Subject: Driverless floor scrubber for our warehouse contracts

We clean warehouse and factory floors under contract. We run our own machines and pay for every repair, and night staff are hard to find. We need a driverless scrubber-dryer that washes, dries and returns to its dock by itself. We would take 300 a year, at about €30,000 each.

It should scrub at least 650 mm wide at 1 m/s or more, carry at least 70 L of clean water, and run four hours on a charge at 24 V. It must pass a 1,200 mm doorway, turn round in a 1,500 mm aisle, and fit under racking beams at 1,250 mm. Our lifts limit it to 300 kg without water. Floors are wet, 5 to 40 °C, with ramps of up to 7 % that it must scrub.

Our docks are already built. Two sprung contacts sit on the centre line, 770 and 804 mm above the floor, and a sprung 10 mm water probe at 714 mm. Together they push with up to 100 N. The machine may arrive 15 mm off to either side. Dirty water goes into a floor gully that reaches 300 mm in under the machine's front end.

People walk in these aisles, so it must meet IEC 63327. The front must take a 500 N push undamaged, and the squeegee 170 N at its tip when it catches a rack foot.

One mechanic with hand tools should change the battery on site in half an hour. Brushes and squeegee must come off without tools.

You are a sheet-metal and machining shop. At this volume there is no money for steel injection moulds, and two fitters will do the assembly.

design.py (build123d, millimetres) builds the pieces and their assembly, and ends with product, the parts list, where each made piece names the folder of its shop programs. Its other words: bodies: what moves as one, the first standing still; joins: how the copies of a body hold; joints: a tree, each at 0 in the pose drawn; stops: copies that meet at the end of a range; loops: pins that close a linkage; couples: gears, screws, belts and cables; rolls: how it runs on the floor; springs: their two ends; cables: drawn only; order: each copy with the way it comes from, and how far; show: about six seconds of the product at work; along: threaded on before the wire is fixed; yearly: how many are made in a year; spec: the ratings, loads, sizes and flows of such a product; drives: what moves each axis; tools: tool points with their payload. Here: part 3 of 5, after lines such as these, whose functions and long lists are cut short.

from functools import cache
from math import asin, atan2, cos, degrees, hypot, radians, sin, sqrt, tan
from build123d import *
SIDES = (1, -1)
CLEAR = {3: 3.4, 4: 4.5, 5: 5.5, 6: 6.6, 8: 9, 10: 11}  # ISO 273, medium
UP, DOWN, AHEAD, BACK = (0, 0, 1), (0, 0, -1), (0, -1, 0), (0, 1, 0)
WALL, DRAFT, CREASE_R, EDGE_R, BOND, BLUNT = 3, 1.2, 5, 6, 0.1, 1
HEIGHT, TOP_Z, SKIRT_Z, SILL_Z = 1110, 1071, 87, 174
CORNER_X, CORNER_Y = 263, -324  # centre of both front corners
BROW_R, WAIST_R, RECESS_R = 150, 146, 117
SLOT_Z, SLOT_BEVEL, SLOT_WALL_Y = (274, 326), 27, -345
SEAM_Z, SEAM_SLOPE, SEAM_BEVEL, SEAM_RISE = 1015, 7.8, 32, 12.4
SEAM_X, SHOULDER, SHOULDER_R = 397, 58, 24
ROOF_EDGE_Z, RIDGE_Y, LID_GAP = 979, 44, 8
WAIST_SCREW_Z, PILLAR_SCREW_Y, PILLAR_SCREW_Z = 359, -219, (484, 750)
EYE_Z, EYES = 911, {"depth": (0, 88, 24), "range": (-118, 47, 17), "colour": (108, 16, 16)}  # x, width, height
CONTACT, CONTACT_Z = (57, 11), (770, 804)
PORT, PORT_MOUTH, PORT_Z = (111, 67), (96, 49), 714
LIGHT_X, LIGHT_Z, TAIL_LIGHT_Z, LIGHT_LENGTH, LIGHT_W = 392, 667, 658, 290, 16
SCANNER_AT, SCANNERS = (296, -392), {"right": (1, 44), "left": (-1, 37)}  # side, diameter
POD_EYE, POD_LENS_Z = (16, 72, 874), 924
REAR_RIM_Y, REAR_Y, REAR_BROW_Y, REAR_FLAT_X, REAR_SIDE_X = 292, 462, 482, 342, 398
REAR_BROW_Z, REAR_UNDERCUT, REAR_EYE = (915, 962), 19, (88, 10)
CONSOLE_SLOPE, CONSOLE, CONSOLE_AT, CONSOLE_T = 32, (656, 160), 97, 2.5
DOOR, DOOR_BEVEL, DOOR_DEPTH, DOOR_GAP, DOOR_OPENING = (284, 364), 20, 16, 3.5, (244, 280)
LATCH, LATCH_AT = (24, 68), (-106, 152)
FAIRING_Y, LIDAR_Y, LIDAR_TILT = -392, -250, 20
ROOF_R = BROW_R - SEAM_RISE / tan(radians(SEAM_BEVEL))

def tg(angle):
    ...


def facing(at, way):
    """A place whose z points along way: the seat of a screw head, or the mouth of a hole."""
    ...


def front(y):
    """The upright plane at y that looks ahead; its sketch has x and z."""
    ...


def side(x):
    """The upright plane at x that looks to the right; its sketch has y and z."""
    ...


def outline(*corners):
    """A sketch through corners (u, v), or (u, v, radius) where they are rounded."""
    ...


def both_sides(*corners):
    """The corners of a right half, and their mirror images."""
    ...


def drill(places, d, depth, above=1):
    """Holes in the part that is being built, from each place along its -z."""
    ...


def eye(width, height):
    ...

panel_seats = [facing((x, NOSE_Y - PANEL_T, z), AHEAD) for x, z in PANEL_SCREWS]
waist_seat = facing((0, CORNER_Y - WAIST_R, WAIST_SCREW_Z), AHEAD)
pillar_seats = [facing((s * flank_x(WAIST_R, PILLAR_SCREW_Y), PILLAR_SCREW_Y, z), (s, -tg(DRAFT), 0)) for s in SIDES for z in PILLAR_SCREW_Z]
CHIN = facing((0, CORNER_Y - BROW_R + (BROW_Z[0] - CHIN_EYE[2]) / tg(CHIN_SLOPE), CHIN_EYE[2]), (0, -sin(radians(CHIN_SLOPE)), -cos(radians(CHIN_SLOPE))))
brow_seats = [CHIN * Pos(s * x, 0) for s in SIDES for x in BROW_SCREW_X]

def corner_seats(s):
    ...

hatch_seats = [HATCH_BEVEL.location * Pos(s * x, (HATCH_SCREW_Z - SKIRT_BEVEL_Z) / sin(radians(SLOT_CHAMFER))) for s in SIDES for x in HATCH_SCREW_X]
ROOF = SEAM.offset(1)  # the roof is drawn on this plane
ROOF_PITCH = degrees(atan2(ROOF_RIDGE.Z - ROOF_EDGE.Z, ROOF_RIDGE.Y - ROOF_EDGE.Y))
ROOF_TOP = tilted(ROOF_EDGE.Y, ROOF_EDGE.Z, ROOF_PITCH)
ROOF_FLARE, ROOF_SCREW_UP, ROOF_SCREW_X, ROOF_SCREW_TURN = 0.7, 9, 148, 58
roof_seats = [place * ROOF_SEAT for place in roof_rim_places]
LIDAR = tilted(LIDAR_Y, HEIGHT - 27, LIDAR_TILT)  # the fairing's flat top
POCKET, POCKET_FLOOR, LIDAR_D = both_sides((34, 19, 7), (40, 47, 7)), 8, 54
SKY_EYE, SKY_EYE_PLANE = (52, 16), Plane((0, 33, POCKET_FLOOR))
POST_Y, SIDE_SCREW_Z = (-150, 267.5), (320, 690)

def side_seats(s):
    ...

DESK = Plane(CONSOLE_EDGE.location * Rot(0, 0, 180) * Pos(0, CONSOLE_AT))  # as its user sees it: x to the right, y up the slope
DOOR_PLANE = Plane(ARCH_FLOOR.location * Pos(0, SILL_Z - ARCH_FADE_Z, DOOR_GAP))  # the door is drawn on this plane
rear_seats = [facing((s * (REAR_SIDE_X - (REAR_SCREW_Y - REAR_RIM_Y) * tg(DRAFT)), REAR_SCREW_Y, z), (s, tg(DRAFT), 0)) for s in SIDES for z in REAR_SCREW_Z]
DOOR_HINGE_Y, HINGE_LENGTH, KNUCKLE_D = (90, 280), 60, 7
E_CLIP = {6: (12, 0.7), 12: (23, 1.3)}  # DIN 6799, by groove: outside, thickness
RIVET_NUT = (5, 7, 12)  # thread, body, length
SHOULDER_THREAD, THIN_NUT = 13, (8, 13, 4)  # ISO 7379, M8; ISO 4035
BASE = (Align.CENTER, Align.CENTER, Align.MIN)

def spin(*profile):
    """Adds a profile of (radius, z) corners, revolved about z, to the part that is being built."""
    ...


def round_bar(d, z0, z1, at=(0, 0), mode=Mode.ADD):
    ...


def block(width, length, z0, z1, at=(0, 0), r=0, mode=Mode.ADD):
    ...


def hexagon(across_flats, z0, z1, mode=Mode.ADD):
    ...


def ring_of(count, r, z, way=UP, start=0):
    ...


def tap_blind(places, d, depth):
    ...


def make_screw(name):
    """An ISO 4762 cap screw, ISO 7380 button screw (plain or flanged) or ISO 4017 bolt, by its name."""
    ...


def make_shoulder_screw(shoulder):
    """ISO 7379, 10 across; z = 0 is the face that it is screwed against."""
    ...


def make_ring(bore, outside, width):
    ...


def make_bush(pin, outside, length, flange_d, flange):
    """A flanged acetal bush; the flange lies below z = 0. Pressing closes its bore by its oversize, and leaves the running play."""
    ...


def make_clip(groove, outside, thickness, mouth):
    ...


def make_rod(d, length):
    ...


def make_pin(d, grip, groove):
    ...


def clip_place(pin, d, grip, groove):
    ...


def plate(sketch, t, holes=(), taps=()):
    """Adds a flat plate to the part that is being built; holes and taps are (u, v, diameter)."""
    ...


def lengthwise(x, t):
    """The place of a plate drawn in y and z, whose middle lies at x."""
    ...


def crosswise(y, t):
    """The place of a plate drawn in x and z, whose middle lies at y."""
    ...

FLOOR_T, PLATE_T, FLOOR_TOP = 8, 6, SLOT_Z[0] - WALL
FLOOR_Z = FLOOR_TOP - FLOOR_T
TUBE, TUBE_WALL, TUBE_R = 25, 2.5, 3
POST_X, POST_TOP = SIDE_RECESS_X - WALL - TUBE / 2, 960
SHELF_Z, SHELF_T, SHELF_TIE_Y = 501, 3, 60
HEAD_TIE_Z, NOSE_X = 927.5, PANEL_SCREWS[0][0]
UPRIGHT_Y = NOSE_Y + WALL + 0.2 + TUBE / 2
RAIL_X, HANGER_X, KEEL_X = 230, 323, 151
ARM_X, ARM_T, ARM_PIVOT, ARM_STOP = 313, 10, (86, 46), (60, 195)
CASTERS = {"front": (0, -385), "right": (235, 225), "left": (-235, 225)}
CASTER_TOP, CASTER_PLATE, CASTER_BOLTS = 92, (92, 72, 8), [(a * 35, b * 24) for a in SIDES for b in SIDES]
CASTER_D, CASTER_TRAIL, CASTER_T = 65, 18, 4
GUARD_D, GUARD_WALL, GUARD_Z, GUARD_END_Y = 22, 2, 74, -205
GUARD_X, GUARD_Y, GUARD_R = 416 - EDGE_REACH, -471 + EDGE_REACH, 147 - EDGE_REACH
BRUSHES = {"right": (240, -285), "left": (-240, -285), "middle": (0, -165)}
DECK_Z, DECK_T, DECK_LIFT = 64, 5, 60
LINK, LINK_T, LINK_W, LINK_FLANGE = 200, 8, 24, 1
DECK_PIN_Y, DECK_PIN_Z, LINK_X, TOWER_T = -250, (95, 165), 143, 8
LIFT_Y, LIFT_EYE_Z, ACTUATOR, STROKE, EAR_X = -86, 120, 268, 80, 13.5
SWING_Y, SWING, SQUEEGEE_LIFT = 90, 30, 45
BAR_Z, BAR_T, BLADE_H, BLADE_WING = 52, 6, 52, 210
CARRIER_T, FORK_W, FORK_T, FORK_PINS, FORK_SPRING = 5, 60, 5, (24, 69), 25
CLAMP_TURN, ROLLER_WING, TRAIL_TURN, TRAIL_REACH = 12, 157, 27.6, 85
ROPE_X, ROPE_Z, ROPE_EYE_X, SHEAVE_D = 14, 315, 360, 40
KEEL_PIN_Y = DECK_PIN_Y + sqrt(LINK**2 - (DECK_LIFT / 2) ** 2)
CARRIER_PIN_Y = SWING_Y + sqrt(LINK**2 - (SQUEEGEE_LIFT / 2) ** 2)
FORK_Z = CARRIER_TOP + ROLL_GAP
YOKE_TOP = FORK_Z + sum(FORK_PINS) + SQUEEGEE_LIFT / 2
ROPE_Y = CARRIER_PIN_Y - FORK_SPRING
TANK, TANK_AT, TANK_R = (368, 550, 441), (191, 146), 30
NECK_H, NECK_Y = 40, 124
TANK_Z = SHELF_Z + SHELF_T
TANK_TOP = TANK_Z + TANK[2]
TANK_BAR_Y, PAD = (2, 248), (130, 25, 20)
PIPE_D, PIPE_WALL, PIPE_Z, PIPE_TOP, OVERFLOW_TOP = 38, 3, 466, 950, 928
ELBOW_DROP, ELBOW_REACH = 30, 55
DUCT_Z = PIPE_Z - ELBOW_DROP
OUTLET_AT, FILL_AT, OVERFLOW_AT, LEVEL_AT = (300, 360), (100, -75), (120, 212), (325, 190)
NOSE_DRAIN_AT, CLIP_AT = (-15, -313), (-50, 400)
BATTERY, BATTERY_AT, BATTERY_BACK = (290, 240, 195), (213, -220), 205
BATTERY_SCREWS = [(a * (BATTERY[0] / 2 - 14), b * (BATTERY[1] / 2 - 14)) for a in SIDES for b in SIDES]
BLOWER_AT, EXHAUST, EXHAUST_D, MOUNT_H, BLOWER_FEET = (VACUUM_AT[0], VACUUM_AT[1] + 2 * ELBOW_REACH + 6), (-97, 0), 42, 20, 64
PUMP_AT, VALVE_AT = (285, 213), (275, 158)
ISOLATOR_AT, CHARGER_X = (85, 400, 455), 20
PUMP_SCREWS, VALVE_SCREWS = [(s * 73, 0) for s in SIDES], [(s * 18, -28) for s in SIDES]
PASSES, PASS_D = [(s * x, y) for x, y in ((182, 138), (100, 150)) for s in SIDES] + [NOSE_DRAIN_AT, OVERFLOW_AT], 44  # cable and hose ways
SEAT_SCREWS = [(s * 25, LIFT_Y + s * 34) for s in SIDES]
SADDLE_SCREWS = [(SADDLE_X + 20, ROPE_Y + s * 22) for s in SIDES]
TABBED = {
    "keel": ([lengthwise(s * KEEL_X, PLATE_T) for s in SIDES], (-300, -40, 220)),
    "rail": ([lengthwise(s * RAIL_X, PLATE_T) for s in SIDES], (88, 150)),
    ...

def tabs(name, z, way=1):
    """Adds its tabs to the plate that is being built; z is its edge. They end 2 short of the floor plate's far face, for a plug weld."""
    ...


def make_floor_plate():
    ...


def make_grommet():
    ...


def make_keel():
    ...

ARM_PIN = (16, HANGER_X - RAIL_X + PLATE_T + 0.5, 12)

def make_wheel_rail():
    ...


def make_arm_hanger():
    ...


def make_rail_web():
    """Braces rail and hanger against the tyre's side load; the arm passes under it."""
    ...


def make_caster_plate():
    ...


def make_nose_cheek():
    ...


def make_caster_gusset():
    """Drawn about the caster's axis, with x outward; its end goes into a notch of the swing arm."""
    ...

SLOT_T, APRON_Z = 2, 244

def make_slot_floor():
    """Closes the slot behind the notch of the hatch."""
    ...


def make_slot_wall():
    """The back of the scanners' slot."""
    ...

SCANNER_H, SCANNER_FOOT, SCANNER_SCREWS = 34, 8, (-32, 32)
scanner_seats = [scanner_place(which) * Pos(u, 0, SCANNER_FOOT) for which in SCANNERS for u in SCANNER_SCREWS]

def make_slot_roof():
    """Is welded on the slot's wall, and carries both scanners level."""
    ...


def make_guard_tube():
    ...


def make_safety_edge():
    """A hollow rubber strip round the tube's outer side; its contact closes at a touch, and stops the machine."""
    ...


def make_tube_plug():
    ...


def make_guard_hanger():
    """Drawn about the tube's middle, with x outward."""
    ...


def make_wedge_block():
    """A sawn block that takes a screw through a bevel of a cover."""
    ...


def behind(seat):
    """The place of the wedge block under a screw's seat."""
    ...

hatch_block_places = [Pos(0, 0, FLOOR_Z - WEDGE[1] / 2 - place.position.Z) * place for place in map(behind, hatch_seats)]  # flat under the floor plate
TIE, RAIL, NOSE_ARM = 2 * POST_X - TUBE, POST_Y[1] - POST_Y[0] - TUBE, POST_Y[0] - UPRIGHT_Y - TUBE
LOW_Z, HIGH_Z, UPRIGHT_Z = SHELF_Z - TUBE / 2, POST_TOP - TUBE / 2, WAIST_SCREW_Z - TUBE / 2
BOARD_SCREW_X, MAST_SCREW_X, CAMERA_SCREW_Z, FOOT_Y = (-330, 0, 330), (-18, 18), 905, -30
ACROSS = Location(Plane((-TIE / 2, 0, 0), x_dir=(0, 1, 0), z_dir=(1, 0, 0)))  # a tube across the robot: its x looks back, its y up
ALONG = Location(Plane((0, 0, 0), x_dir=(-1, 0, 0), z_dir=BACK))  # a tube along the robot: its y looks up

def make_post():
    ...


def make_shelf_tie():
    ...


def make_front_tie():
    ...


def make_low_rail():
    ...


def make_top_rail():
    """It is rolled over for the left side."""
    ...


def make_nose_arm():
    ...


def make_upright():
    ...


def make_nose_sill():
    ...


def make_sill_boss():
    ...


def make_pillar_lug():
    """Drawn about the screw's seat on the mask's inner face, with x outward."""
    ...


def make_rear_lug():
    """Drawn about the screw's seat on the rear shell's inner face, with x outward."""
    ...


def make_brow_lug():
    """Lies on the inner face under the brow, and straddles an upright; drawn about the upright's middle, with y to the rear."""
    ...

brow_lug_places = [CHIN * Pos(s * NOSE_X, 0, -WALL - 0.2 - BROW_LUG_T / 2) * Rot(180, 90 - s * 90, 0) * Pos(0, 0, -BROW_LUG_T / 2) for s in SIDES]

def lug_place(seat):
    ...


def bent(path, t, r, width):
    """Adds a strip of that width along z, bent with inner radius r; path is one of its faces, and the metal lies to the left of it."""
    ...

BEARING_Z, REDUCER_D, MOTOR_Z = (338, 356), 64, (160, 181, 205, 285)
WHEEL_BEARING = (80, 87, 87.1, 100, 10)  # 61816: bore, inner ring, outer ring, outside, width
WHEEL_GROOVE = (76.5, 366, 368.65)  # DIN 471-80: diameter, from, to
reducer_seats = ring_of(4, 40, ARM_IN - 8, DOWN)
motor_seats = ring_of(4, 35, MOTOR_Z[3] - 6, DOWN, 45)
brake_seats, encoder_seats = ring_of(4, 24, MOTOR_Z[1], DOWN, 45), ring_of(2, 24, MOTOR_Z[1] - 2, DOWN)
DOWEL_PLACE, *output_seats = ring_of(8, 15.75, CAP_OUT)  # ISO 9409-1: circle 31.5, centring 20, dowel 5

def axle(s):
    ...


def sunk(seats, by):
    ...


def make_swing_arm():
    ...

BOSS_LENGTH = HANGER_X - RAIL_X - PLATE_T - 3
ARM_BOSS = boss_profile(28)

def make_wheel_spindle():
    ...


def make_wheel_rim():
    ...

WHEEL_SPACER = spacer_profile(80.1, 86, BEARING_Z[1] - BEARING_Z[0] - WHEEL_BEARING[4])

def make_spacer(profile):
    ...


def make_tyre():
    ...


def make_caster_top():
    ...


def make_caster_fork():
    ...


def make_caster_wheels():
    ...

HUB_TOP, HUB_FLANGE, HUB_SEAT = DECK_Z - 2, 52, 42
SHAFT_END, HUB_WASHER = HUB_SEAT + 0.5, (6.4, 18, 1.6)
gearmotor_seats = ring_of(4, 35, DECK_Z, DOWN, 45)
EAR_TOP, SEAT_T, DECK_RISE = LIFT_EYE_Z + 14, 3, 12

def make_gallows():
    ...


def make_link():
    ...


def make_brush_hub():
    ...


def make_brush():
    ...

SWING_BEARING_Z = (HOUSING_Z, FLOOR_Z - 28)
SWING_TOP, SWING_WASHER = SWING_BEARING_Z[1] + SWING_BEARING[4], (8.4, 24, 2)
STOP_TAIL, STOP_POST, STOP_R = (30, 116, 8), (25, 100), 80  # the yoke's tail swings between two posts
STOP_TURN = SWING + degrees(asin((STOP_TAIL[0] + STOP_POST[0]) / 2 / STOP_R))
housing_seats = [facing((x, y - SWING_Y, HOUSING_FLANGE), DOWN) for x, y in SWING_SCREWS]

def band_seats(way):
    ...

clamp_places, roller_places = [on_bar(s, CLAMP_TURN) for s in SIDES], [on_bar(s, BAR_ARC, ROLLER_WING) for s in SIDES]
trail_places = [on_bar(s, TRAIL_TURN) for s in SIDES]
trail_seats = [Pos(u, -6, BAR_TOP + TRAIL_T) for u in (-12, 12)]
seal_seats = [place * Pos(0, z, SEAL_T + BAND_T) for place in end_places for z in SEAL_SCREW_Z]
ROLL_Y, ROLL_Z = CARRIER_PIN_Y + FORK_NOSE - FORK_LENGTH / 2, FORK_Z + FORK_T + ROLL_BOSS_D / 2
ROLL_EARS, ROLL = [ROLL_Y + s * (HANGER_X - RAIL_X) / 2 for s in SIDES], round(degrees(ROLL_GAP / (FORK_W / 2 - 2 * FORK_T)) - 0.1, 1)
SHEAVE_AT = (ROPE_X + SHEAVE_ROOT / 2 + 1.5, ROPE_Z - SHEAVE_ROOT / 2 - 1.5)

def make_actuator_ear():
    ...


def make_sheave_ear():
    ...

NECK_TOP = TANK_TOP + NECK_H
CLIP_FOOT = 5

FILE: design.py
def make_strainer():
    """A shut-off cock and a strainer bowl in line; z = 0 is the end of the barb that it is clamped on."""
    with BuildPart() as part:
        spin((8, 20), (13, 20), (13, -20), (26, -24), (26, -90, 8), (0, -90), (0, -86), (22, -86), (22, -28), (5, -24), (5, 0), (8, 0))
        with Locations(facing((0, -32, -40), AHEAD)):
            Cylinder(4, 18)
            Cylinder(3, 24, mode=Mode.SUBTRACT)
        block(44, 8, -14, -6, (-32, 0), 3)
    return part.part


DRAIN_DROP = 41


def make_drain_valve():
    """An angle valve; its outlet looks ahead."""
    with BuildPart() as part:
        spin((PIPE_D / 2, 20), (24, 20), (24, -62, 6), (0, -62), (0, -55), (14, -55), (14, 0), (PIPE_D / 2, 0))
        with Locations(facing((0, -15, -DRAIN_DROP), AHEAD)):
            Cylinder(14.5, 35, align=BASE)
        with Locations(facing((0, 0, -DRAIN_DROP), AHEAD)):
            Cylinder(12.5, 50, align=BASE, mode=Mode.SUBTRACT)
        block(56, 50, -55, 0, (50, 0), 6)  # the motor
    return part.part


BLOWER_Z, BLOWER_H = FLOOR_TOP + MOUNT_H, 120
blower_seats = ring_of(4, BLOWER_FEET, 4, start=45)


def make_blower():
    inlet = DUCT_Z - BLOWER_Z
    with BuildPart() as part:
        round_bar(2 * BLOWER_FEET + 18, 0, 4)
        spin((0, 4), (50, 4), (50, 65), (56, 70), (56, BLOWER_H - 6, 6), (22, BLOWER_H), (22, inlet + 22, 8), (0, inlet + 22))
        round_bar(EXHAUST_D, FLOOR_Z - 8 - BLOWER_Z, 112, EXHAUST)  # the muffler blows the damp air out under the floor plate
        for z, way, r, length in ((inlet, AHEAD, PIPE_D / 2, ELBOW_REACH), (92, (*EXHAUST, 0), 18, hypot(*EXHAUST))):
            with Locations(facing((0, 0, z), way)):
                Cylinder(r, length, align=BASE)
                Cylinder(r - 4, length, align=BASE, mode=Mode.SUBTRACT)
        round_bar(32, 76, inlet + 17, mode=Mode.SUBTRACT)
        round_bar(32, FLOOR_Z - 8 - BLOWER_Z, 108, EXHAUST, Mode.SUBTRACT)
        drill(blower_seats, CLEAR[6], 4)
    return part.part


def make_rubber_mount():
    with BuildPart() as part:
        round_bar(20, 0, MOUNT_H)
        round_bar(6, -8, 0)
        drill([Pos(0, 0, MOUNT_H)], 6, 11)
    return part.part


PUMP_PORTS, PORT_TOP = [(50, s * 12) for s in SIDES], 74  # inlet, outlet
VALVE_INLET, VALVE_COIL, VALVE_OUTLETS = (-14, 0), (12, 0), [(-39, v, 34) for v in (-14, 0, 14)]


def make_pump():
    with BuildPart() as part:
        block(162, 30, 0, 4, r=6)
        block(100, 30, 4, 16)
        with Locations(facing((0, 0, 40), (1, 0, 0))):
            Cylinder(28, 130)
        for at in PUMP_PORTS:
            round_bar(8, 60, PORT_TOP, at)
        drill([Pos(u, v, 4) for u, v in PUMP_SCREWS], CLEAR[5], 4)
    return part.part


def make_water_valve():
    with BuildPart() as part:
        block(56, 56, 0, 4, (0, -7), 5)
        block(56, 42, 4, 50, r=3)
        round_bar(30, 50, 85, VALVE_COIL)
        round_bar(8, 50, PORT_TOP, VALVE_INLET)
        with Locations(*[facing(at, (1, 0, 0)) for at in VALVE_OUTLETS]):
            Cylinder(4, 12, align=BASE)
        drill([Pos(u, v, 4) for u, v in VALVE_SCREWS], CLEAR[5], 4)
    return part.part


PROBE_THREAD, BOSS_FLANGE = 24, 3


def make_probe_boss():
    with BuildPart() as part:
        spin((6, -PROBE_THREAD), (11, -PROBE_THREAD), (11, -BOSS_FLANGE), (18, -BOSS_FLANGE), (18, 0), (6, 0))
    return part.part


def make_level_sensor():
    with BuildPart() as part:
        round_bar(12, -PROBE_THREAD, 0)
        round_bar(8, -TANK[2] + 31, -PROBE_THREAD)
        hexagon(22, 0, 8)
        round_bar(16, 8, 18)
    return part.part


def make_pad():
    with BuildPart() as part:
        block(*PAD[:2], 0, PAD[2], r=3)
    return part.part


# ---------------------------------------------------------------- electrics
BOARD_Y, BOARD_T, EAR_T = POST_Y[0] + TUBE / 2, 4, 4
UNITS = {  # the x of each copy, z, width, height, depth
    "Computer": ((-80,), 855, 200, 110, 55), "Network switch": ((116,), 865, 130, 70, 30), "Converter": ((128,), 705, 100, 70, 35),
    "Safety relay": ((-285,), 850, 130, 90, 45), "Brush driver": ((282,), 850, 140, 90, 45), "Servo drive": ((285, -285), 585, 130, 80, 38),
    "Contactor": ((-152, -66, 20), 700, 56, 60, 62), "Main fuse": ((-149,), 595, 72, 40, 32), "Fuse block": ((283, -283), 710, 140, 85, 38),
    "Precharge resistor": ((150,), 555, 50, 20, 26), "Sounder": ((150,), 622, 44, 40, 28)}

PCB, PCB_R, PCB_Z, STANDOFF = (184, 100, 1.6), 3, 570, 12  # the board lies below the dock plate, in the front panel's opening
PCB_HOLES = [(u, b * (PCB[1] / 2 - 5)) for u in (5 - PCB[0] / 2, 12, PCB[0] / 2 - 5) for b in SIDES]


def unit_places(name):
    along, z, *_ = UNITS[name]
    return [facing((x, BOARD_Y, z), AHEAD) for x in along]


def unit_seats(name):
    return [Pos(s * (UNITS[name][2] / 2 + 7), 0, EAR_T) for s in SIDES]


def make_unit(name):
    """A cased unit with two ears, its sockets underneath, and fins if it is large."""
    *_, width, height, depth = UNITS[name]
    with BuildPart() as part:
        block(width + 28, min(height, 40), 0, EAR_T, r=3)
        block(width, height, 0, depth, r=4)
        block(width - 16, 12, 8, min(depth - 4, 30), (0, -height / 2))
        if width > 100:
            with Locations((0, 0, depth)):
                with GridLocations(12, 0, (width - 20) // 12, 1):
                    Box(6, height + 2, 14, mode=Mode.SUBTRACT)
        drill(unit_seats(name), CLEAR[4], EAR_T)
    return part.part


PLUGS = {name: (-72 + 24 * k, v) for v, names in (  # the board's sockets, in two rows; no two are alike
    (34, ("console", "levels", "CAN", "blower", "lights", "alarm", "charge contactor")),
    (-34, ("supply", "drain valve", "water valve", "pump", "deck lift", "squeegee lift"))) for k, name in enumerate(names)}
PCB_PLACE = facing((0, BOARD_Y + BOARD_T - STANDOFF, PCB_Z), AHEAD)
board_seats = [facing((x, BOARD_Y + BOARD_T, z), BACK) for z in (LOW_Z, HEAD_TIE_Z) for x in BOARD_SCREW_X]


def make_electrics_plate():
    taps = [((p * seat).position.X, (p * seat).position.Z, 4) for name in UNITS for p in unit_places(name) for seat in unit_seats(name)]
    holes = [(p.position.X, p.position.Z, CLEAR[5]) for p in board_seats] + [(u, PCB_Z + v, 4.2) for u, v in PCB_HOLES]
    with BuildPart() as part:
        plate(outline(*both_sides((TIE / 2 - 12, LOW_Z - 10, 6), (TIE / 2 - 12, HEAD_TIE_Z + 10, 6))), BOARD_T, holes, taps)
    return part.part


def make_controller_board():
    with BuildPart() as part:
        block(*PCB[:2], 0, PCB[2], r=PCB_R)
        drill([Pos(u, v, PCB[2]) for u, v in PCB_HOLES], 3.2, PCB[2])
    return part.part


BATTERY_PLUG = (-95, 35, BATTERY[2] + 6)
battery_places = [Pos(s * BATTERY_AT[0], BATTERY_AT[1], FLOOR_TOP) for s in SIDES]


def make_battery():
    """It has a socket at each end of its top, so that one pack serves on either side; its corners are notched for the screws."""
    with BuildPart() as part:
        block(*BATTERY[:2], 0, BATTERY[2], r=6)
        for at in BATTERY_SCREWS:
            block(30, 30, 4, BATTERY[2], at, mode=Mode.SUBTRACT)
        for s in SIDES:
            block(70, 24, BATTERY[2], BATTERY_PLUG[2], (s * BATTERY_PLUG[0], BATTERY_PLUG[1]), 4)
        drill([Pos(u, v, 4) for u, v in BATTERY_SCREWS], CLEAR[8], 4)
    return part.part


isolator_seats, charger_seats = [Pos(s * 28, 0, 4) for s in SIDES], [Pos(0, s * 24, 4) for s in SIDES]
ISOLATOR, CHARGER = facing(ISOLATOR_AT, BACK), facing((CHARGER_X, *ISOLATOR_AT[1:]), BACK)


def make_isolator_plate():
    """Reaches over the suction hose's swing to the rear door."""
    x, _, z = ISOLATOR_AT
    leg, end = TABBED["isolator"][1][0], CHARGER_X - 22
    corners = [(leg - 22, FLOOR_TOP), (leg + 22, FLOOR_TOP), (leg + 22, z - 20, 30), (x + 50, z + 34, 30), (end, z + 34, 8), (end, z - 34, 8), (leg - 22, z - 34, 30)]
    taps = [((place * seat).position.X, (place * seat).position.Z, 5) for place, seats in ((ISOLATOR, isolator_seats), (CHARGER, charger_seats)) for seat in seats]
    with BuildPart() as part:
        plate(outline(*corners), PLATE_T, [(x, z, 40), (CHARGER_X, z, 27)], taps)
        tabs("isolator", FLOOR_TOP, -1)
    return part.part


def make_charger_socket():
    with BuildPart() as part:
        block(34, 62, 0, 4, r=8)
        round_bar(26, -24, 14)
        round_bar(20, 2, 14, mode=Mode.SUBTRACT)
        drill(charger_seats, CLEAR[5], 4)
    return part.part


def make_cover_plug(width, length, height):
    with BuildPart() as part:
        block(width, length, 0, height, r=2)
    return part.part


SIDE_PLUG, SIDE_PLUG_AT, CONSOLE_PLUG = (14, 36, 10), (-174, 828), (170, TUBE - 1, 18)  # a side panel, and the rear shell, come off when these are parted


def make_isolator():
    with BuildPart() as part:
        block(70, 60, 0, 4, r=8)
        round_bar(39, -24, 0)
        round_bar(42, 4, 16)
        block(10, 44, 16, 30, r=4)
        drill(isolator_seats, CLEAR[5], 4)
    return part.part


# ---------------------------------------------------------------- dock face
DOCK_Y, DOCK_T = UPRIGHT_Y + TUBE / 2, 3
BLOCK, CONTACT_T, FLAP_T, POST = (96, 66, 25), 10, 5, (12, 34)
FUNNEL_D, FUNNEL_LENGTH, THROAT_D, STUB_LENGTH = 44, 28, 10, 56  # it leads the dock's sprung probe of 10 home from 17 off
FILL_STUB = [(FUNNEL_D / 2, 0), (FUNNEL_D / 2 + 2, 0), (FUNNEL_D / 2 + 2, 8), (8, FUNNEL_LENGTH + 8), (8, STUB_LENGTH - 1), (7, STUB_LENGTH), (THROAT_D / 2, STUB_LENGTH), (THROAT_D / 2, FUNNEL_LENGTH)]
CHECK_LENGTH = 45
BLOCK_Z = sum(CONTACT_Z) / 2
block_seats = [facing((s * 38, DOCK_Y + DOCK_T, BLOCK_Z), BACK) for s in SIDES]
contact_seats = [facing((s * 18, DOCK_Y, z), BACK) for z in CONTACT_Z for s in SIDES]
LUG = (4.3, 11, 1)  # a copper post brings each contact out behind the plate, where its lead has room
lug_seats = [facing((0, DOCK_Y - BLOCK[2] + POST[1] + LUG[2], z), BACK) for z in CONTACT_Z]
LUG_END = (22, 0, 3)
port_seats = [facing((s * 35, DOCK_Y + DOCK_T, PORT_Z + k * (PORT[1] + PORT_MOUTH[1]) / 4), BACK) for s in SIDES for k in SIDES]


def make_dock_plate():
    holes = [(p.position.X, p.position.Z, CLEAR[5]) for p in block_seats] + [(p.position.X, p.position.Z, CLEAR[4]) for p in port_seats] + [(0, PORT_Z, FUNNEL_D + 4.2)]
    with BuildPart() as part:
        plate(outline(*both_sides((NOSE_X + 4, PORT_Z - 45, 3), (NOSE_X + 4, BLOCK_Z + 45, 3))), DOCK_T, holes)
        block(58, 56, 0, DOCK_T, (0, BLOCK_Z), 6, Mode.SUBTRACT)
    return part.part


def make_contact_block():
    with BuildPart() as part:
        block(*BLOCK[:2], 0, BLOCK[2], r=6)
        drill([facing((p.position.X, 0, 0), DOWN) for p in block_seats], 5, BLOCK[2])
        drill([facing((p.position.X, p.position.Z - BLOCK_Z, 0), DOWN) for p in contact_seats], CLEAR[4], BLOCK[2])
        drill([facing((0, z - BLOCK_Z, 0), DOWN) for z in CONTACT_Z], 14, BLOCK[2])
    return part.part


def make_contact():
    with BuildPart() as part:
        extrude(eye(*CONTACT), CONTACT_T)
        tap_blind([facing((p.position.X, 0, 0), DOWN) for p in (*contact_seats[:2], lug_seats[0])], 4, 6.2)
    return part.part


def make_contact_post():
    with BuildPart() as part:
        round_bar(POST[0], 0, POST[1])
        drill([Pos(0, 0, POST[1])], CLEAR[4], POST[1])
    return part.part


def make_cable_lug():
    """The seat of its screw is at the origin."""
    with BuildPart() as part:
        round_bar(LUG[1], -LUG[2], 0)
        block(12, 6, -LUG[2], 0, (6, 0))
        with Locations(facing(LUG_END, (-1, 0, 0))):
            Cylinder(3.6, 13, align=BASE)
        drill([Pos()], LUG[0], LUG[2])
    return part.part


def make_check_valve():
    """Clamped on the fill stub, whose end is at z = 0; it keeps the hose from running back."""
    with BuildPart() as part:
        spin((8, -16), (12, -16), (12, 0), (14, 2), (14, 24), (8, 28), (8, CHECK_LENGTH), (6, CHECK_LENGTH), (6, 0), (8, 0))
    return part.part


def make_port_bezel():
    with BuildPart() as part:
        block(*PORT, 0, BLOCK[2], r=8)
        block(*PORT_MOUTH, 0, BLOCK[2], r=5.5, mode=Mode.SUBTRACT)
        tap_blind([facing((p.position.X, p.position.Z - PORT_Z, 0), DOWN) for p in port_seats], 4, 12)
    return part.part


FLAP_SLIT = (FUNNEL_D - 2, 4)  # a cross, whose four tongues the dock's probe pushes aside


def make_port_flap():
    with BuildPart() as part:
        block(*PORT, 0, FLAP_T, r=8)
        for size in (FLAP_SLIT, FLAP_SLIT[::-1]):
            block(*size, 0, FLAP_T, mode=Mode.SUBTRACT)
        drill([Pos(p.position.X, p.position.Z - PORT_Z, FLAP_T) for p in port_seats], 4.2, FLAP_T)
    return part.part


# ---------------------------------------------------------------- sensors and lights
CAMERA_T = 3
CAMERA_Y, CAMERA_DEPTH = UPRIGHT_Y - TUBE / 2 - CAMERA_T, 27
CAMERA_SCREWS = {"depth": (-22, 22), "range": (-14, 14), "colour": (-10, 10)}
camera_seats = [facing((EYES[k][0] + u, CAMERA_Y + CAMERA_T, EYE_Z), BACK) for k in EYES for u in CAMERA_SCREWS[k]]
camera_plate_seats = [facing((s * NOSE_X, CAMERA_Y, CAMERA_SCREW_Z), AHEAD) for s in SIDES]


def make_camera_plate():
    holes = [(p.position.X, p.position.Z, CLEAR[3]) for p in camera_seats] + [(p.position.X, p.position.Z, CLEAR[5]) for p in camera_plate_seats]
    with BuildPart() as part:
        plate(outline(*both_sides((NOSE_X + 11, EYE_Z - 20, 4), (NOSE_X + 11, EYE_Z + 20, 4))), CAMERA_T, holes)
        for x, *_ in EYES.values():  # a USB plug goes through on edge
            block(10, 18, 0, CAMERA_T, (x, EYE_Z), 3, Mode.SUBTRACT)
    return part.part


def camera_holes(which):
    return [facing((u, 0, 0), DOWN) for u in CAMERA_SCREWS[which]]


def make_camera(which):
    with BuildPart() as part:
        block(max(EYES[which][1] + 2, 30), 25, 0, CAMERA_DEPTH, r=6)
        drill(camera_holes(which), 3, 8)
    return part.part


def window_place(which):
    return facing((EYES[which][0], CORNER_Y - BROW_R + WALL, EYE_Z), AHEAD)


def make_window(which):
    with BuildPart() as part:
        extrude(eye(EYES[which][1] - 0.2, EYES[which][2] - 0.2), WALL)
    return part.part


def make_eye_module():
    """A flat depth camera that is bonded behind a slit; its face lies on z = 0."""
    with BuildPart() as part:
        block(104, 20, -14, 0, r=3)
    return part.part


CHIN_PLACE = CHIN * Pos(0, 0, -WALL)
REAR_EYE_SLOPE = degrees(atan2(38 + REAR_UNDERCUT, 60))
REAR_EYE_PLACE = facing((0, REAR_Y + REAR_UNDERCUT / 2 / tg(REAR_EYE_SLOPE), REAR_BROW_Z[0] - REAR_UNDERCUT / 2), (0, sin(radians(REAR_EYE_SLOPE)), -cos(radians(REAR_EYE_SLOPE)))) * Pos(0, 0, -WALL)


def make_sky_camera():
    with BuildPart() as part:
        block(62, 22, -WALL - 16, -WALL, r=3)
        extrude(Plane.XY.offset(-WALL) * eye(SKY_EYE[0] - 2 * BOND, SKY_EYE[1] - 2 * BOND), WALL + 5)
    return part.part


def make_side_camera():
    """Its z = 0 is the pod's outer face; the small lens lies toward +y."""
    with BuildPart() as part:
        block(15, POD_EYE[1] + 26, -WALL - 12, -WALL, (0, POD_LENS_Z - POD_EYE[2] - POD_EYE[1] / 2 - 5), 3)
        block(POD_EYE[0] - 1, POD_EYE[1] - 1, -WALL, 0, r=4)
        round_bar(11, -WALL, 0, (0, POD_LENS_Z - POD_EYE[2]))
    return part.part


def upright_on(place):
    """The same place, turned so that its y points up."""
    return place if place.y_axis.direction.Z > 0 else place * Rot(0, 0, 180)


def make_slot_scanner(which):
    r = SCANNERS[which][1] / 2
    with BuildPart() as part:
        block(78, 46, 0, SCANNER_FOOT, r=8)
        block(52, 46, SCANNER_FOOT, SCANNER_H, r=6)
        if which == "right":
            spin((0, 0), (r, 0), (r, -23, 3), (17, -23), (17, -40, 13), (0, -40))
        else:
            spin((0, 0), (r, 0), (r, -21, 6), (0, -21))
        drill([Pos(u, 0, SCANNER_FOOT) for u in SCANNER_SCREWS], CLEAR[4], SCANNER_FOOT)
    return part.part


LIDAR_BASE, MAST_T, MAST_W = -40, 3, 56
lidar_seats = [facing((a * 18, b * 20, LIDAR_BASE - MAST_T), DOWN) for a in SIDES for b in SIDES]
mast_seats = [facing((x, POST_Y[0] - TUBE / 2 - MAST_T, HEAD_TIE_Z), AHEAD) for x in MAST_SCREW_X]


def make_lidar():
    with BuildPart() as part:
        block(56, 56, LIDAR_BASE, -8, r=8)
        spin((0, -8), (LIDAR_D / 2, -8), (LIDAR_D / 2, 3), (21, 6), (19, 6), (19, 27.5, 18.9), (0, 27.5))
        drill(sunk(lidar_seats, MAST_T), 3, 8)
    return part.part


def make_mast():
    corners = [LIDAR.from_local_coords((0, y, LIDAR_BASE)) for y in (-28, 46)]
    wall_y = POST_Y[0] - TUBE / 2
    knee = corners[1].Z - (wall_y - corners[1].Y) / tg(LIDAR_TILT)
    with BuildPart() as strip:
        bent([(wall_y, HEAD_TIE_Z - 12), (wall_y, knee), *[(p.Y, p.Z) for p in corners[::-1]]], MAST_T, MAST_T, MAST_W)
    with BuildPart() as part:
        add(side(0).location * strip.part)
        drill(mast_seats, CLEAR[5], MAST_T)
        drill([LIDAR.location * seat for seat in lidar_seats], CLEAR[3], MAST_T)
    return part.part


def make_light():
    with BuildPart() as part:
        with BuildSketch():
            SlotOverall(LIGHT_LENGTH, LIGHT_W, rotation=90)
        extrude(amount=3)
        fillet(part.faces().sort_by(Axis.Z)[-1].edges(), 2)
    return part.part


# ---------------------------------------------------------------- lid and door fittings
LID_PIN, HINGE_X = (RIDGE_Y - 3, TOP_Z - 4), 200
DOOR_PIN = ((KNUCKLE_D - DOOR[0]) / 2, 0.5)
RIB, RIB_WALL, RIB_LENGTH = 20, 1.5, 660
rib_places = [place * facing((-RIB_LENGTH / 2, 0, -WALL - RIB / 2), (1, 0, 0)) for place in (ROOF.location * ROOF_TOP.location * Pos(0, 430, -BOND), Pos(0, REAR_RIM_Y - 20, TOP_Z))]


def make_cover_rib():
    """Bonded under the free edge of the roof, and of the lid."""
    with BuildPart() as part:
        block(RIB, RIB, 0, RIB_LENGTH)
        block(RIB - 2 * RIB_WALL, RIB - 2 * RIB_WALL, 0, RIB_LENGTH, mode=Mode.SUBTRACT)
    return part.part


def make_hinge(leaf, moving):
    """Half of a friction hinge along z; leaf is the section of its leaf, about the pin."""
    with BuildPart() as part:
        round_bar(KNUCKLE_D, -HINGE_LENGTH / 2, HINGE_LENGTH / 2)
        extrude(outline(*leaf), HINGE_LENGTH / 2, both=True)
        for z0, z1 in ((-31, -14.9), (14.9, 31)) if moving else ((-15, 15),):
            round_bar(7.6 if moving else 9.5, z0, z1, mode=Mode.SUBTRACT)
        if moving:
            block(100, 100, -31, -14.9, mode=Mode.SUBTRACT)
            block(100, 100, 14.9, 31, mode=Mode.SUBTRACT)
        round_bar(3.04 if moving else 3, -16, 16, mode=Mode.SUBTRACT if moving else Mode.ADD)
    return part.part


ROOF_FALL = SEAM_SLOPE + ROOF_PITCH
roof_under = lambda u, drop=0: (u, TOP_Z - LID_PIN[1] + (LID_PIN[0] + u - RIDGE_Y) * tg(ROOF_FALL) - (WALL + drop) / cos(radians(ROOF_FALL)))
LID_LEAVES = [roof_under(-34), roof_under(-34, 2), roof_under(-1, 2), roof_under(-1)], [(1, -1), (34, -1), (34, 1), (1, 1)]
DOOR_SLOPE = DOOR_DEPTH / DOOR_BEVEL
DOOR_TOE = WALL * hypot(1, 1 / DOOR_SLOPE) - KNUCKLE_D / 2
door_under = lambda u, drop=0: (u, (u - DOOR_TOE) * DOOR_SLOPE - DOOR_PIN[1] - BOND - drop)
DOOR_LEAVES = [(0, -4), (16, -4), (16, -2.6), (0, -2.6)], [door_under(2.2), door_under(2.2, 2), door_under(17, 2), door_under(17)]
lid_hinge_places = [side(s * HINGE_X).location * Pos(*LID_PIN) for s in SIDES]
door_hinge_places = [DOOR_PLANE.location * front(y).location * Pos(*DOOR_PIN) for y in DOOR_HINGE_Y]
LATCH_PLACE = DOOR_PLANE.location * Pos(-LATCH_AT[0], LATCH_AT[1], DOOR_DEPTH)
CAM_Z = -DOOR_DEPTH - DOOR_GAP - WALL - 0.8


def make_latch_case():
    with BuildPart() as part:
        extrude(Rot(0, 0, 90) * eye(*LATCH[::-1]), 2)
        extrude(Rot(0, 0, 90) * eye(LATCH[1] - 6.1, LATCH[0] - 6.1), -12)
        round_bar(9.05, -12, 2, mode=Mode.SUBTRACT)
    return part.part


def make_latch_cam():
    with BuildPart() as part:
        extrude(Plane.XY.offset(2.1) * Rot(0, 0, 90) * eye(40, 14), 4)
        round_bar(9, CAM_Z, 2.1)
        round_bar(13, -14, -12.1)
        block(6, 6, CAM_Z - 3, CAM_Z)
    return part.part


def make_latch_tongue():
    with BuildPart() as part:
        block(32, 14, CAM_Z - 3, CAM_Z, (9, 0), 4)
        block(6, 6, CAM_Z - 3, CAM_Z, mode=Mode.SUBTRACT)
    return part.part


FOOT_T, FOOT_X = 3, POST_X - TUBE / 2


def make_foot(drop, screwed):
    """Bonded under a shoulder of the roof or the lid; drawn about the knee, with x outward."""
    with BuildPart() as part:
        bent([(0, -drop), (0, 0), (-17 * cos(radians(SHOULDER)), 17 * sin(radians(SHOULDER)))], FOOT_T, FOOT_T, 40)
        if screwed:
            drill([facing((0, 12 - drop, 0), (1, 0, 0))], RIVET_NUT[1], FOOT_T)
    return part.part


def roof_knee(s):
    """The roof's foot: on the inner face of the shoulder, over its screw."""
    y = ROOF.to_local_coords(Vector(0, FOOT_Y, HIGH_Z)).Y
    rim = CORNER_X + ROOF_R / cos(radians(ROOF_FLARE)) + (y - BROW_R) * tg(ROOF_FLARE) - WALL / sin(radians(SHOULDER))
    return ROOF.location * Pos(s * FOOT_X, y, (rim - FOOT_X) * tg(SHOULDER) - 0.3) * Rot(0, 0, 90 - s * 90) * front(0).location


ROOF_FOOT_DROP = (roof_knee(1).position - Vector(FOOT_X, FOOT_Y, HIGH_Z)).length + 12
LID_FOOT_Z = SEAM_Z + (SEAM_X - WALL / sin(radians(SHOULDER)) - FOOT_X) * tg(SHOULDER) - 0.1
LID_FOOT_DROP = LID_FOOT_Z - POST_TOP - TUBE
lid_foot_places = [Pos(s * FOOT_X, TANK_BAR_Y[1], LID_FOOT_Z) * Rot(0, 0, 90 - s * 90) * front(0).location for s in SIDES]

# ---------------------------------------------------------------- console
SCREEN = (224, 138)
CONTROLS = {"Hand wheel": (-203, -22, 22), "Round cap": (204, -16, 22), "Stop button": (247, 28, 22), "Key switch": (158, 34, 12), "Toggle": (158, -52, 12)}  # x, y, thread
BUTTONS = [(-252, 30), (-158, 30)]
WHEEL_Z, WHEEL_HUB, HANDLE_R = (9, 22), 16, 39
HAND_WHEEL = [(5.1, WHEEL_Z[0]), (49, WHEEL_Z[0]), (50, WHEEL_Z[0] + 1), (50, WHEEL_Z[1] - 3), (47, WHEEL_Z[1]), (30, WHEEL_Z[1]), (27, WHEEL_HUB), (5.1, WHEEL_HUB)]


def on_desk(x, y, *_):
    return DESK.location * Pos(x, y, CONSOLE_T)


def make_console_plate():
    with BuildPart() as part:
        block(*CONSOLE, 0, CONSOLE_T, r=32)
        block(*SCREEN, 0, CONSOLE_T, r=3, mode=Mode.SUBTRACT)
        for x, y, d in (*CONTROLS.values(), *[(*at, 12) for at in BUTTONS]):
            drill([Pos(x, y, CONSOLE_T)], d + 0.3, CONSOLE_T)
    return part.part


def make_screen():
    with BuildPart() as part:
        block(SCREEN[0] + 16, SCREEN[1] + 10, -30, 0, r=4)
        block(SCREEN[0] - 1, SCREEN[1] - 1, -9, 0, r=2, mode=Mode.SUBTRACT)
    return part.part


def make_stop_button():
    with BuildPart() as part:
        spin((0, -40), (10.5, -40), (10.5, -12), (11, -12), (11, 0), (14, 0), (14, 6), (9, 8), (9, 17), (14, 18), (14, 28, 5), (0, 28))
    return part.part


def make_round_cap():
    with BuildPart() as part:
        spin((0, -14), (11, -14), (11, 0), (18, 0), (18, 8), (36, 10), (40, 15), (40, 23, 3), (0, 23))
    return part.part


def make_key_switch():
    with BuildPart() as part:
        spin((0, -25), (6, -25), (6, 0), (9, 0), (8, 5), (0, 5))
        extrude(side(0) * outline((-4, 5), (4, 5), (4, 12), (11, 16, 3), (11, 32, 5), (-11, 32, 5), (-11, 16, 3), (-4, 12)), 1.2, both=True)
    return part.part


def make_toggle():
    with BuildPart() as part:
        spin((0, -22), (6, -22), (6, 0), (12, 0), (11, 6), (5, 10), (3, 10), (5, 38, 4), (0, 38))
    return part.part


def make_button():
    with BuildPart() as part:
        spin((0, -20), (6, -20), (6, 0), (9, 0), (9, 5), (6, 6), (6, 9, 2), (0, 9))
    return part.part


def make_wheel_encoder():
    with BuildPart() as part:
        spin((8.05, 6), (11, 6), (11, -CONSOLE_T), (18, -CONSOLE_T), (18, -26), (0, -26), (0, -15.1), (9.1, -15.1), (9.1, -9.9), (8.05, -9.9))
    return part.part


def make_encoder_shaft():
    with BuildPart() as part:
        spin((0, -15), (9, -15), (9, -10), (8, -10), (8, WHEEL_Z[0]), (5, WHEEL_Z[0]), (5, 25.5), (4.5, 26), (0, 26))
    return part.part


def make_hand_wheel():
    with BuildPart() as part:
        spin(*HAND_WHEEL)
        drill([Pos(0, HANDLE_R, WHEEL_Z[1])], 5, WHEEL_Z[1] - WHEEL_Z[0])
        drill(ring_of(3, 19, WHEEL_HUB, start=30), 14, WHEEL_HUB - WHEEL_Z[0])
    return part.part


def make_handle():
    with BuildPart() as part:
        spin((0, -9), (2.5, -9), (2.5, 0), (5, 0), (5, 8), (11, 14, 5), (11, 27, 9), (0, 27))
    return part.part


@cache
def make_nut(d, across_flats, height):
    with BuildPart() as part:
        hexagon(across_flats, 0, height)
        round_bar(d, 0, height, mode=Mode.SUBTRACT)
    return part.part


# ---------------------------------------------------------------- where the copies stand
HANDS = {"right": 1, "left": -1}


def handed(s):
    """Turns a piece that is drawn for the right side round to the left."""
    return Rot(0, 0, 90 - s * 90)


def outward(s, x, y, z):
    return facing((s * x, y, z), (s, 0, 0))


def inward(s, x, y, z):
    return facing((s * x, y, z), (-s, 0, 0))


caster_places, brush_places = [Pos(*at) for at in CASTERS.values()], [Pos(*at) for at in BRUSHES.values()]
rear_caster_places = [place * handed(s) for place, s in zip(caster_places[1:], SIDES)]
# The pivots of both swing arms and of the squeegee's roll: the seat of each pin's head, and both ends of its boss.
arm_pin_places = [inward(s, RAIL_X - PLATE_T / 2, *ARM_PIVOT) for s in SIDES] + [facing((0, ROLL_EARS[0] + PLATE_T / 2, ROLL_Z), BACK)]
boss_ends = [end for pin in arm_pin_places for end in (pin * Pos(0, 0, -PLATE_T - 1.5) * Rot(180, 0, 0), pin * Pos(0, 0, -PLATE_T - 1.5 - BOSS_LENGTH))]
wheel_bearing_places = [axle(s) * Pos(0, 0, z) for s in SIDES for z in BEARING_Z]
swing_bearing_places = [Pos(0, SWING_Y, z) for z in SWING_BEARING_Z]
LIFT_TOP = (LIFT_Y, LIFT_EYE_Z + ACTUATOR)
clevis_places = [outward(1, EAR_X + PLATE_T / 2, *at) for at in (LIFT_TOP, (LIFT_Y, LIFT_EYE_Z))]
clevis_places += [facing((x, ROPE_Y + EAR_X + PLATE_T / 2, z), BACK) for x, z in ((ROPE_EYE_X, ROPE_Z), SHEAVE_AT)]
SQUEEGEE_LINK_X = FORK_W / 2 + LINK_FLANGE + LINK_T / 2
# Each link: its plane, the pin on the side that carries it, the pin on the side that it carries.
LINKS = [(s * LINK_X, (KEEL_PIN_Y, z + DECK_LIFT / 2), (DECK_PIN_Y, z)) for s in SIDES for z in DECK_PIN_Z]
LINKS += [(s * SQUEEGEE_LINK_X, (SWING_Y, YOKE_TOP - sum(FORK_PINS) + z), (CARRIER_PIN_Y, FORK_Z + z)) for s in SIDES for z in FORK_PINS]


def link_pin(k, end):
    """On the face that the pin is screwed into, looking toward the link."""
    x, *pins = LINKS[k]
    way = (1 if x > 0 else -1) * (-1 if k < 4 and end == 0 else 1)
    return facing((x - way * (LINK_T / 2 + LINK_FLANGE), *pins[end]), (way, 0, 0))


link_pins = [link_pin(k, end) for k in range(len(LINKS)) for end in (0, 1)]
stop_screw_places = [inward(s, HANGER_X - PLATE_T / 2, *ARM_STOP) for s in SIDES]
# A thin nut behind the plate locks each shoulder screw.
jam_nut_places = [pin * Pos(0, 0, -t - THIN_NUT[2]) for pin, t in zip(link_pins + stop_screw_places, [PLATE_T, TOWER_T] * 4 + [FORK_T] * 8 + [PLATE_T] * 2)]
KNOB_H, MOUNT_PLACES = 20, [Pos(*BLOWER_AT, FLOOR_TOP - 4) * seat for seat in blower_seats]
trail_stems = [place * Pos(0, TRAIL_REACH) * Rot(0, 0, s * TRAIL_TURN) for place, s in zip(trail_places, SIDES)]
neck_places = [Pos(s * TANK_AT[0], NECK_Y, NECK_TOP) for s in SIDES]
roof_block_places = [behind(ROOF.location * seat) for seat in roof_seats]
control_places = [on_desk(*at) for at in CONTROLS.values()] + [on_desk(*at) for at in BUTTONS]
level_places = [Pos(s * LEVEL_AT[0], LEVEL_AT[1], TANK_TOP + BOSS_FLANGE) for s in SIDES]
shelf_seats = [Pos(0, y, TANK_Z) for y in (SHELF_TIE_Y, POST_Y[1])]
tank_bar_seats = [Pos(s * POST_X, y, POST_TOP + TUBE_WALL) for s in SIDES for y in TANK_BAR_Y]
roof_foot_seats = [outward(s, FOOT_X + TUBE_WALL, FOOT_Y, HIGH_Z) for s in SIDES]

# Thin walls get their threads from rivet nuts: the copy that each sits in, and the face that it lies flush with.
RIVET_NUTS = [
    *[(f"Post-{n // 2 + 1}", seat) for n, seat in enumerate(sunk(side_seats(1) + side_seats(-1), WALL))],
    *[(f"Shelf tie-{n + 1}", seat) for n, seat in enumerate(sunk(shelf_seats, SHELF_T))],
    *[(f"Front tie-{n // len(BOARD_SCREW_X) + 1}", seat) for n, seat in enumerate(sunk(board_seats, BOARD_T))], *[("Front tie-2", seat) for seat in sunk(mast_seats, MAST_T)],
    *[(f"Top rail-{n // 2 + 1}", seat) for n, seat in enumerate(sunk(tank_bar_seats, TUBE_WALL))],
    *[(f"Upright-{n % 2 + 1}", facing((seat.position.X, UPRIGHT_Y - TUBE / 2, seat.position.Z), AHEAD)) for n, seat in enumerate(panel_seats + camera_plate_seats)],
    *[(f"Roof foot-{n + 1}", seat) for n, seat in enumerate(sunk(roof_foot_seats, TUBE_WALL))]]

# What is screwed on: the screw, and the seats of its heads. Those that go into metal in the running gear, and the hand wheel's nut, are set with threadlocker.
SCREWS = {
    **{f"{name} caster": ("Cap screw M8x12", [facing((x + u, y + v, CASTER_TOP - CASTER_T), DOWN) for u, v in CASTER_BOLTS]) for name, (x, y) in CASTERS.items()},
    **{f"{hand} {use}": (screw, [axle(s) * seat for seat in seats]) for hand, s in HANDS.items() for use, screw, seats in (
        ("reducer", "Cap screw M6x30", reducer_seats), ("motor", "Cap screw M5x16", motor_seats), ("flange", "Cap screw M5x16", output_seats),
        ("brake", "Cap screw M4x30", brake_seats), ("encoder", "Cap screw M3x8", encoder_seats))},
    "gearmotors": ("Cap screw M6x16", [place * seat for place in brush_places for seat in gearmotor_seats]),
    **{f"{name} hub": ("Cap screw M6x16", [facing((*at, HUB_SEAT - HUB_WASHER[2]), DOWN)]) for name, at in BRUSHES.items()},
    "upper seat": ("Cap screw M5x10", [facing((*at, FLOOR_Z - SEAT_T), DOWN) for at in SEAT_SCREWS]),
    "swing housing": ("Cap screw M6x16", [Pos(0, SWING_Y) * seat for seat in housing_seats]),
    "swing spindle": ("Cap screw M8x16", [Pos(0, SWING_Y, SWING_TOP + SWING_WASHER[2])]),
    "blades": ("Button screw M5x12", band_seats(1) + band_seats(-1)),
    "end seals": ("Button screw M5x12", seal_seats),
    "trail arms": ("Button screw M5x12", [place * seat for place in trail_places for seat in trail_seats]),

    "clamps": ("Bolt M8x35", [facing(place.position + (0, 0, BAR_Z), DOWN) for place in clamp_places]),
    "rollers": ("Bolt M8x70", [facing(place.position + (0, 0, BAR_Z), DOWN) for place in roller_places]),
    "saddle": ("Cap screw M5x10", [Pos(*at, FLOOR_TOP + 3) for at in SADDLE_SCREWS]),
    "battery": ("Cap screw M8x12", [place * Pos(u, v, 4) for place in battery_places for u, v in BATTERY_SCREWS]),
    "pump": ("Cap screw M5x10", [Pos(x + u, y + v, FLOOR_TOP + 4) for (x, y), screws in ((PUMP_AT, PUMP_SCREWS), (VALVE_AT, VALVE_SCREWS)) for u, v in screws]),
    "isolator": ("Cap screw M5x10", [ISOLATOR * seat for seat in isolator_seats] + [CHARGER * seat for seat in charger_seats]),
    "cock clip": ("Cap screw M4x8", [facing((*CLIP_AT, SHELF_Z - CLIP_FOOT), DOWN)]),
    "blower": ("Cap screw M6x12", [Pos(*BLOWER_AT, BLOWER_Z) * seat for seat in blower_seats]),
    "units": ("Cap screw M4x8", [place * seat for name in UNITS for place in unit_places(name) for seat in unit_seats(name)]),
    "board": ("Cap screw M3x8", [PCB_PLACE * Pos(u, v, PCB[2]) for u, v in PCB_HOLES]),
    "electrics plate": ("Button screw M5x16", board_seats),
    "shelf": ("Button screw M5x16", shelf_seats),
    "tank bars": ("Cap screw M5x12", tank_bar_seats),
    "contacts": ("Cap screw M4x30", contact_seats),
    "lugs": ("Cap screw M4x40", lug_seats),
    "contact block": ("Cap screw M5x16", block_seats),
    "port": ("Cap screw M4x16", port_seats),
    "cameras": ("Cap screw M3x8", camera_seats),
    "camera plate": ("Button screw M5x16", camera_plate_seats),
    "lidar": ("Cap screw M3x8", [LIDAR.location * seat for seat in lidar_seats]),
    "mast": ("Button screw M5x16", mast_seats),
    "corner covers": ("Flange screw M5x10", corner_seats(1) + corner_seats(-1)),
    "hatch": ("Button screw M4x10", hatch_seats),
    "scanners": ("Cap screw M4x12", scanner_seats),
    "mask": ("Button screw M4x10", [waist_seat]),
    "mask rim": ("Flange screw M4x10", pillar_seats + brow_seats),
    "panel": ("Flange screw M5x16", panel_seats),
    "rear shell": ("Flange screw M5x10", rear_seats),
    "roof": ("Button screw M4x10", [ROOF.location * seat for seat in roof_seats]),
    "roof feet": ("Cap screw M5x12", roof_foot_seats),
    "side panels": ("Flange screw M5x16", side_seats(1) + side_seats(-1))}


def screws_of(size):
    return [seat * make_screw(size) for screw, seats in SCREWS.values() if screw == size for seat in seats]


if __name__ == "__main__":
    brush, hub, link = make_brush(), make_brush_hub(), make_link()
    assembly = Compound(children=[
        Pos(0, 0, FLOOR_Z) * make_floor_plate(),  # Floor plate-1
        *[place * make_keel() for place in TABBED["keel"][0]],  # Keel
        *[place * make_wheel_rail() for place in TABBED["rail"][0]],  # Wheel rail
        *[place * make_arm_hanger() for place in TABBED["hanger"][0]],  # Arm hanger
        *[place * make_rail_web() for place in TABBED["web"][0]],  # Rail web
        *[place * make_nose_cheek() for place in TABBED["cheek"][0]],  # Nose cheek
        caster_places[0] * Pos(0, 0, CASTER_TOP) * make_caster_plate(),  # Caster plate-1
        Location() * make_slot_wall(),  # Slot wall-1
        Pos(0, 0, APRON_Z - SLOT_T) * make_slot_floor(),  # Slot floor-1
        Pos(0, 0, SLOT_Z[1]) * make_slot_roof(),  # Slot roof-1
        *[place * make_guard_hanger() for place in TABBED["guard"][0]],  # Guard hanger
        Pos(0, 0, GUARD_Z) * make_guard_tube(),  # Guard tube-1
        *[place * make_wedge_block() for place in hatch_block_places + roof_block_places],  # Wedge block
        *[Pos(0, SWING_Y, FLOOR_Z - STOP_POST[1]) * Rot(0, 0, s * STOP_TURN) * Pos(0, -STOP_R) * make_rod(*STOP_POST) for s in SIDES],  # Stop post
        *[place * make_gallows() for place in TABBED["gallows"][0]],  # Gallows
        *[place * make_actuator_ear() for place in TABBED["ear"][0]],  # Actuator ear
        *[Pos(SHEAVE_AT[0], 0) * crosswise(ROPE_Y + s * EAR_X, PLATE_T) * make_sheave_ear() for s in SIDES],  # Sheave ear
        TABBED["isolator"][0][0] * make_isolator_plate(),  # Isolator plate-1
        *[Pos(s * POST_X, y, FLOOR_Z) * handed(s) * make_post() for s in SIDES for y in POST_Y],  # Post
        *[Pos(s * POST_X, POST_Y[0] + TUBE / 2, LOW_Z) * ALONG * make_low_rail() for s in SIDES],  # Low rail
        *[Pos(s * POST_X, POST_Y[0] + TUBE / 2, HIGH_Z) * ALONG * handed(s) * make_top_rail() for s in SIDES],  # Top rail
        *[Pos(0, y, LOW_Z) * ACROSS * make_shelf_tie() for y in (SHELF_TIE_Y, POST_Y[1])],  # Shelf tie
        *[Pos(0, POST_Y[0], z) * ACROSS * make_front_tie() for z in (LOW_Z, HEAD_TIE_Z)],  # Front tie
        *[Pos(s * NOSE_X, UPRIGHT_Y + TUBE / 2, z) * ALONG * make_nose_arm() for s in SIDES for z in (LOW_Z, HEAD_TIE_Z)],  # Nose arm
        *[Pos(s * NOSE_X, UPRIGHT_Y, UPRIGHT_Z) * make_upright() for s in SIDES],  # Upright
        outward(1, TUBE / 2 - NOSE_X, UPRIGHT_Y, WAIST_SCREW_Z) * make_nose_sill(),  # Nose sill-1
        facing((0, UPRIGHT_Y - TUBE / 2, WAIST_SCREW_Z), AHEAD) * make_sill_boss(),  # Sill boss-1
        *[lug_place(seat) * make_pillar_lug() for seat in pillar_seats],  # Pillar lug
        *[lug_place(seat) * make_rear_lug() for seat in rear_seats],  # Rear lug
        *[place * make_brow_lug() for place in brow_lug_places],  # Brow lug
        crosswise(DOCK_Y + DOCK_T / 2, DOCK_T) * make_dock_plate(),  # Dock plate-1
        facing((0, DOCK_Y, PORT_Z), BACK) * make_spacer(FILL_STUB),  # Fill stub-1

        *[facing((s * GUARD_X, GUARD_END_Y, GUARD_Z), BACK) * make_tube_plug() for s in SIDES],  # Tube plug
        Pos(0, 0, GUARD_Z) * make_safety_edge(),  # Safety edge-1
        *[seat * Pos(0, 0, -RIVET_NUT[2]) * make_ring(*RIVET_NUT) for _, seat in RIVET_NUTS],  # Rivet nut
        *[Pos(*at, FLOOR_Z) * make_grommet() for at in PASSES],  # Grommet
        *[place * make_caster_top() for place in caster_places],  # Caster top
        *[place * make_caster_fork() for place in caster_places],  # Caster fork
        *[place * outward(1, 0, CASTER_TRAIL, CASTER_D / 2) * make_caster_wheels() for place in caster_places],  # Caster wheels
        *[lengthwise(s * ARM_X, ARM_T) * make_swing_arm() for s in SIDES],  # Swing arm
        *[end * make_spacer(ARM_BOSS) for end in boss_ends[:4:2]],  # Arm boss
        *[place * crosswise(s * (CASTER_PLATE[1] - PLATE_T) / 2, PLATE_T) * make_caster_gusset() for place in rear_caster_places for s in SIDES],  # Caster gusset
        *[place * Pos(0, 0, CASTER_TOP) * make_caster_plate() for place in rear_caster_places],  # Caster seat
        *[end * make_bush(ARM_PIN[0], 18, 16, 24, 1) for end in boss_ends],  # Arm bush
        *[place * make_pin(*ARM_PIN) for place in arm_pin_places],  # Arm pin
        *[clip_place(place, *ARM_PIN) * make_clip(12, *E_CLIP[12], 10) for place in arm_pin_places],  # Arm clip
        *[place * make_shoulder_screw(16) for place in stop_screw_places],  # Stop screw
        *[axle(s) * make_wheel_spindle() for s in SIDES],  # Wheel spindle
        *[place * make_ring(*WHEEL_BEARING[:2], WHEEL_BEARING[4]) for place in wheel_bearing_places],  # Wheel bearing inner
        *[place * make_ring(*WHEEL_BEARING[2:]) for place in wheel_bearing_places],  # Wheel bearing outer
        *[place * Pos(0, 0, WHEEL_BEARING[4]) * make_spacer(WHEEL_SPACER) for place in wheel_bearing_places[::2]],  # Wheel spacer
        *[axle(s) * Pos(0, 0, 329.5) * make_ring(94.4, 110.2, 7) for s in SIDES],  # Wheel seal
        *[axle(s) * Pos(0, 0, WHEEL_GROOVE[1] + 0.05) * make_clip(WHEEL_GROOVE[0], 88, 2.5, 8) for s in SIDES],  # Wheel circlip
        *[axle(s) * make_wheel_rim() for s in SIDES],  # Wheel rim
        *[axle(s) * make_tyre() for s in SIDES],  # Tyre
